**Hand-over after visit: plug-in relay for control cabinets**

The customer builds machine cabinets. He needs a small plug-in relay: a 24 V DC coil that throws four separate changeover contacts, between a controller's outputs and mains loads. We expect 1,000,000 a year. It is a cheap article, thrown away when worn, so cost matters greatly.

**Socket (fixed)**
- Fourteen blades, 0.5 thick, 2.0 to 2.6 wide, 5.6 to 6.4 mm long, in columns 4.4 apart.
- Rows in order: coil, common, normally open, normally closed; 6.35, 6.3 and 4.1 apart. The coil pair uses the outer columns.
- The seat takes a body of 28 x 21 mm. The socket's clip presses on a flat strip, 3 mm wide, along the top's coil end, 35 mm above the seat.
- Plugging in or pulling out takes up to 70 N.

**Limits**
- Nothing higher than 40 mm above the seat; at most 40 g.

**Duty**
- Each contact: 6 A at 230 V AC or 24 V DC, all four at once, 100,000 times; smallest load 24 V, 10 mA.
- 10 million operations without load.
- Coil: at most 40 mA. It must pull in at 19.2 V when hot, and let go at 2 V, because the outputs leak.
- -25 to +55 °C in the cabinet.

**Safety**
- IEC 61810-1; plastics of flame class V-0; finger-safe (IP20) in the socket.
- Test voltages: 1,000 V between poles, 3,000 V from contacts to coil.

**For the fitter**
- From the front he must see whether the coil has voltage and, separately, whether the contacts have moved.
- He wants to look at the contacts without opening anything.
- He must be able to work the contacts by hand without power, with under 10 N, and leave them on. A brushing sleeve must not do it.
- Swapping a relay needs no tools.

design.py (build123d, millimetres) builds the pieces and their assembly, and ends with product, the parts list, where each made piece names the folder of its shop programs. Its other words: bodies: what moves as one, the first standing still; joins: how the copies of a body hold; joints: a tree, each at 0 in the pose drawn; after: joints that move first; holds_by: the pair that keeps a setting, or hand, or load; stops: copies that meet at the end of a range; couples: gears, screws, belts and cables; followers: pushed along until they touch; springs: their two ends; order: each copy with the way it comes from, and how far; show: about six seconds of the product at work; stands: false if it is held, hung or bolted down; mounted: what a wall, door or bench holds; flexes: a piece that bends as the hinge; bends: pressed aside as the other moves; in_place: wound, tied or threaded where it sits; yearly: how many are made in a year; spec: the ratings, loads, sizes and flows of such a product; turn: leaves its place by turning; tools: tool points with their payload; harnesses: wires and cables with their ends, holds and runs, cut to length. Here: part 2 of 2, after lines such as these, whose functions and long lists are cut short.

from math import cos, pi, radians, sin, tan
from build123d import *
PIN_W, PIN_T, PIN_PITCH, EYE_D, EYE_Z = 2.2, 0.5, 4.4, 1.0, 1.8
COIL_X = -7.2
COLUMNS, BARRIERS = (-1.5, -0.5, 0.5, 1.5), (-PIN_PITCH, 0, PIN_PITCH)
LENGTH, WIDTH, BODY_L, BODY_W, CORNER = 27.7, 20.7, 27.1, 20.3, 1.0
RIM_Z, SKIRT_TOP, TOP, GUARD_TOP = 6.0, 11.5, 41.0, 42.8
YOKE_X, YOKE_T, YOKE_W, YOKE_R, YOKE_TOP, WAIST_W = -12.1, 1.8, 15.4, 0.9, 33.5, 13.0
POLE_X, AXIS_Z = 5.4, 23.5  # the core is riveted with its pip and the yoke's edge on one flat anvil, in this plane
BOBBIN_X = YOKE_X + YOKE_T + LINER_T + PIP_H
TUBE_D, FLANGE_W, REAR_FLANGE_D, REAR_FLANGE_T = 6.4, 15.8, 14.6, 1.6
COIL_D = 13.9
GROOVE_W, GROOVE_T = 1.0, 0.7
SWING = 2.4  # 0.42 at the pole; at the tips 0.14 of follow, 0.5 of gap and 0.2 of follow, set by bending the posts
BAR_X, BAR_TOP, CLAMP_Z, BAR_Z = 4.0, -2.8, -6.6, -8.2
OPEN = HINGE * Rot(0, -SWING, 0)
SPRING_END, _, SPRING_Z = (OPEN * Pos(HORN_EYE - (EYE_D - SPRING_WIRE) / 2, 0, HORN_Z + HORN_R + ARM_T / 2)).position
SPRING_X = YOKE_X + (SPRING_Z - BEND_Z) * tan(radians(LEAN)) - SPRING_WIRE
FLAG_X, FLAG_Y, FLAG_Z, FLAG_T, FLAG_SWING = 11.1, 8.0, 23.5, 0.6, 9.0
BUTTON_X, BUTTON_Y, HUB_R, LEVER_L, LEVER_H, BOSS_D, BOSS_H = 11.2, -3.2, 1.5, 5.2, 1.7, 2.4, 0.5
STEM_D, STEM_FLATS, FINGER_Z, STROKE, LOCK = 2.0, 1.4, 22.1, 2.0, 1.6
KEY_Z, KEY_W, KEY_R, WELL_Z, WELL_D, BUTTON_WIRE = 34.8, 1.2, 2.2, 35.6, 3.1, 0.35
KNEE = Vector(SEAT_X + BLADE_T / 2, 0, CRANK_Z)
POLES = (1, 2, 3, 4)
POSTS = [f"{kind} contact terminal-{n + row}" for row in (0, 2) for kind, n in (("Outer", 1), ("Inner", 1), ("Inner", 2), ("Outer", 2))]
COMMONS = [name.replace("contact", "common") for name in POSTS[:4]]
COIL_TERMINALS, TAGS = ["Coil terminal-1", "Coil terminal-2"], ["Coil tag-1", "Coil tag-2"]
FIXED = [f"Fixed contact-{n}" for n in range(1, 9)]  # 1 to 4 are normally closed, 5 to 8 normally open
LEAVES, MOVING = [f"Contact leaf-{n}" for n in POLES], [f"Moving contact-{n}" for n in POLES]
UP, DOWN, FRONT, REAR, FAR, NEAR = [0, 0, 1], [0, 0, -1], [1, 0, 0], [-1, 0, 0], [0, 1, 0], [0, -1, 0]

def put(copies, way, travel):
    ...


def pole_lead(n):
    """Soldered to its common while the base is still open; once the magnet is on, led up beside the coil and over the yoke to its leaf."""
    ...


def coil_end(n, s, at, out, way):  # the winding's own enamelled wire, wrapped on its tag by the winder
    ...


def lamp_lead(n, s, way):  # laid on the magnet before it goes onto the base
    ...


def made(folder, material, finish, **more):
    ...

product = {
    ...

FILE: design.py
    "pieces": {
        "Cover": made("cover", "PC V0", "clear"),
        "Faceplate": made("faceplate", "PA6 V0", "white plastic"),
        "Base": made("base", "PBT-GF30 V0", "#dad8d4 plastic"),
        "Shield": made("shield", "PC V0", "clear", set=True),
        "Outer contact terminal": made("outer_post", "brass C260", "tin", set=True),
        "Inner contact terminal": made("inner_post", "brass C260", "tin", set=True),
        "Outer common terminal": made("outer_common", "brass C260", "tin", set=True),
        "Inner common terminal": made("inner_common", "brass C260", "tin", set=True),
        "Coil terminal": made("coil_terminal", "brass C260", "tin", set=True),
        "Fixed contact": made("fixed_contact", "silver contact AgNi", "silver", set=True),
        "Moving contact": made("moving_contact", "silver contact AgNi", "silver", set=True),
        "Contact leaf": made("blade", "beryllium copper", "copper", flexible=True),  # mill-hardened CuNi2Be, half as conductive as copper
        "Yoke": made("yoke", "steel DC01", "zinc steel"),
        "Screw": {"bought": "ISO7045 M2x4", "material": "cold-heading steel C10C", "finish": "zinc steel"},
        "Armature": made("armature", "steel DC01", "yellow zinc steel"),
        "Core": made("core", "cold-heading steel C10C", "nickel", set=True),
        "Bobbin": made("bobbin", "PBT-GF30 V0", "#dcdcda plastic"),
        "Winding": made("winding", "copper winding", "copper"),
        "Coil tag": made("coil_tag", "brass C260", "tin"),
        "Insulator": made("insulator", "PBT-GF30 V0", "#4aa8dc plastic"),
        "Carrier": made("carrier", "PBT-GF30 V0", "#dcdbd6 plastic", set=True),
        "Clamp bar": made("clamp_bar", "PBT-GF30 V0", "#dcdbd6 plastic", set=True),
        "Button reed": made("button_reed", "stainless spring steel 301", "stainless steel", flexible=True),
        "Return spring": made("return_spring", "stainless steel 304", "stainless steel"),
        "Flag": made("flag", "PA6 V0", "orange plastic"),
        "Pillar": made("pillar", "PBT-GF30 V0", "black plastic", set=True),
        "Lamp board": made("lamp_board", "FR4", "black plastic"),
        "Test button": made("button", "PA6-GF30 V0", "#22a7e6 plastic"),
        "Button stem": made("button_stem", "PA6-GF30 V0", "#22a7e6 plastic", set=True),
        "Button spring": made("button_spring", "stainless steel 304", "stainless steel"),
    },
    "bodies": {"frame": ["Base-1"], "armature": ["Armature-1", "Carrier-1", "Clamp bar-1", "Button reed-1", *LEAVES],
               "flag": ["Flag-1"], "button": ["Test button-1", "Button stem-1"], **{f"tip {n}": [MOVING[n - 1]] for n in POLES}},
    "joins": [
        *[[name, "Base-1", "stake"] for name in POSTS + COMMONS + COIL_TERMINALS + ["Shield-1"]],  # pressed in, then staked from below
        *[[tip, strip, "stake"] for tip, strip in zip(FIXED + MOVING, POSTS + LEAVES)],
        ["Core-1", "Yoke-1", "stake"], ["Winding-1", "Bobbin-1", "linked"],
        *[[tag, "Bobbin-1", "press"] for tag in TAGS], *[[tag, pin, "solder"] for tag, pin in zip(TAGS, COIL_TERMINALS)],
        ["Carrier-1", "Armature-1", "stake"], ["Clamp bar-1", "Carrier-1", "weld"],  # ultrasonic, over the leaves
        ["Pillar-1", "Yoke-1", "stake"], ["Pillar-1", "Lamp board-1", "stake"], ["Clamp bar-1", "Button reed-1", "stake"],
        ["Screw-1", "Yoke-1", "glue"],  # a locking patch on the thread
        ["Cover-1", "Base-1", "snap"], ["Button stem-1", "Test button-1", "stake"], ["Faceplate-1", "Cover-1", "glue"],
    ],
    "joints": [
        {"name": "armature", "type": "hinge", "on": "frame", "moves": "armature", "at": [POLE_X, 0, YOKE_TOP], "axis": [0, 1, 0], "range": [0, SWING]},
        {"name": "flag", "type": "hinge", "on": "frame", "moves": "flag", "at": [FLAG_X, FLAG_Y - 1, FLAG_Z], "axis": [0, 1, 0], "range": [0, FLAG_SWING]},
        {"name": "button", "type": "turn-slide", "on": "frame", "moves": "button", "at": [BUTTON_X, BUTTON_Y, WELL_Z], "axis": UP,
         "range": {"slide": [-STROKE, 0], "turn": [0, 90]}, "after": {"button.slide": -STROKE}, "holds_by": ["Button stem-1", "Cover-1"]},
        # A leaf bends along its length, and follows its closed contact for the first 0.14 of travel
        *[{"name": f"leaf {n}", "type": "hinge", "on": "armature", "moves": f"tip {n}", "flexes": LEAVES[n - 1], "axis": [0, 1, 0], "range": [-2, 0],
           "at": list((OPEN * Pos(KNEE.X, COLUMNS[n - 1] * PIN_PITCH, CLAMP_Z)).position)} for n in POLES],
    ],
    "stops": [{"joint": "armature", "at": SWING, "between": ["Armature-1", "Core-1"]},
              {"joint": "armature", "at": 0, "between": [MOVING[0], FIXED[0]]},
              {"joint": "button.slide", "at": -STROKE, "between": ["Test button-1", "Cover-1"]},
              *[{"joint": f"button.{way}", "at": at, "between": ["Button stem-1", "Cover-1"]} for way, at in (("slide", 0), ("turn", 0), ("turn", 90))]],
    "followers": [{"joint": "armature", "between": ["Button reed-1", "Button stem-1"], "toward": -1},
                  *[{"joint": f"leaf {n}", "between": [MOVING[n - 1], FIXED[n + 3]], "toward": 1} for n in POLES]],
    # The knuckle drives the fork both ways, like a gear of one tooth
    "couples": [{"follows": "flag", "drive": "armature", "ratio": FLAG_SWING / SWING, "between": ["Flag-1", "Carrier-1"]}],
    "bends": [["Button reed-1", "Button stem-1"]],
    "springs": [{"copy": "Return spring-1", "from": ["frame", [SPRING_X, 0, SPRING_Z]], "to": ["armature", [SPRING_END, 0, SPRING_Z]]},
                {"copy": "Button spring-1", "from": ["frame", [BUTTON_X, BUTTON_Y, WELL_Z]], "to": ["button", [BUTTON_X, BUTTON_Y, TOP]]}],
    "harnesses": [*[pole_lead(n) for n in POLES],
                  coil_end(1, -1, [BOBBIN_X + REAR_FLANGE_T, -0.5, AXIS_Z - (TUBE_D + GROOVE_W) / 2], [-0.3, -1, 0], [11.5, [-8.1, -6, 19.8], [-8.2, -7.1, 18.4]]),
                  coil_end(2, 1, [COIL_X, COIL_D / 2, AXIS_Z], [0, 0.3, -1], [7.9, [-8, 6.8, 18.4]]),
                  lamp_lead(1, -1, [35, [-5.9, 7.2, 33], [-6, 7.6, 22], [-5.4, 4, 15.8], [-5.4, -2, 14.2]]),
                  lamp_lead(2, 1, [23.6, [-4.8, 8, 28], [-5.4, 8.2, 19]])],
    "order": [
        {"put": ["Base-1"]},
        *[step for post, tip, way in zip(POSTS, FIXED, [REAR] * 4 + [FRONT] * 4)
          for step in ({"group": tip, "steps": [{"put": [post]}, put([tip], way, 4)]}, put(["@" + tip], UP, 20))],
        put(COMMONS + COIL_TERMINALS, UP, 20),
        put(["Shield-1"], UP, 15),
        *[{"group": leaf, "steps": [{"put": [leaf]}, put([tip], FRONT, 4)]} for leaf, tip in zip(LEAVES, MOVING)],
        {"group": "rocker", "steps": [{"put": ["Armature-1"]}, put(["Carrier-1"], FRONT, 6),
                                      *[put(["@" + leaf], FRONT, 6) for leaf in LEAVES], put(["Clamp bar-1"], FRONT, 6), put(["Button reed-1"], FRONT, 4)]},
        {"group": "coil", "steps": [{"put": ["Bobbin-1"]}, put(TAGS[:1], NEAR, 8), put(TAGS[1:], FAR, 8), {"put": ["Winding-1"], "in_place": "wound"}]},
        {"group": "magnet", "steps": [{"put": ["Yoke-1"]}, put(["Pillar-1"], UP, 8), put(["Insulator-1"], FRONT, 22), put(["@coil"], FRONT, 22),
                                      put(["Core-1"], FRONT, 24), put(["@rocker"], FRONT, 12), put(["Return spring-1"], UP, 8), put(["Lamp board-1"], UP, 5)]},
        put(["@magnet"], UP, 25),  # a jig holds the armature, so that the tips pass between the posts
        put(["Screw-1"], DOWN, 14),  # the leads are soldered, and the posts set: the outer from the sides, the inner through the shield's door
        put(["Flag-1"], FAR, 8),
        {"group": "lid", "steps": [{"put": ["Cover-1"]}, put(["Faceplate-1"], UP, 5), put(["Button stem-1"], DOWN, 40),
                                   put(["Button spring-1"], UP, 10), put(["Test button-1"], UP, 5)]},
        put(["@lid"], UP, 36),
    ],
    "show": [{"light": True, "seconds": 0.3}, {"move": {"armature": SWING}, "seconds": 0.5}, {"light": False, "seconds": 0.5}, {"move": {"armature": 0}, "seconds": 0.5},
             *[{"move": {f"button.{way}": to}, "seconds": 0.7} for way, to in
               (("slide", -STROKE), ("turn", 90), ("slide", -LOCK), ("slide", -STROKE), ("turn", 0), ("slide", 0))]],
    "stands": False, "mounted": POSTS + COMMONS + COIL_TERMINALS,  # in the socket
    # Volts and amps are the contacts'; the coil takes 24 V DC and 26 mA, plus on A1 or A2. 1 kA holds behind the panel's fuse, IP20 in the socket.
    # The size is the body's: the channel stands 0.1 beyond it
    "spec": {"size": [LENGTH, WIDTH, TOP + LEVER_H + BOSS_H], "grams": 34, "mates": [["Base-1", "relay 14 blade"]],
             "swap": {"pull": UP, "grip": "Cover-1", "live": False, "tools": False},
             "volts": 250, "amps": 7, "hz": 50, "ka": 1, "watts_lost": 2.4, "ip": 20,
             "work": [{"drive": "button.slide", "by": "finger", "out": "armature", "travel": SWING, "newtons": 25}]},
}
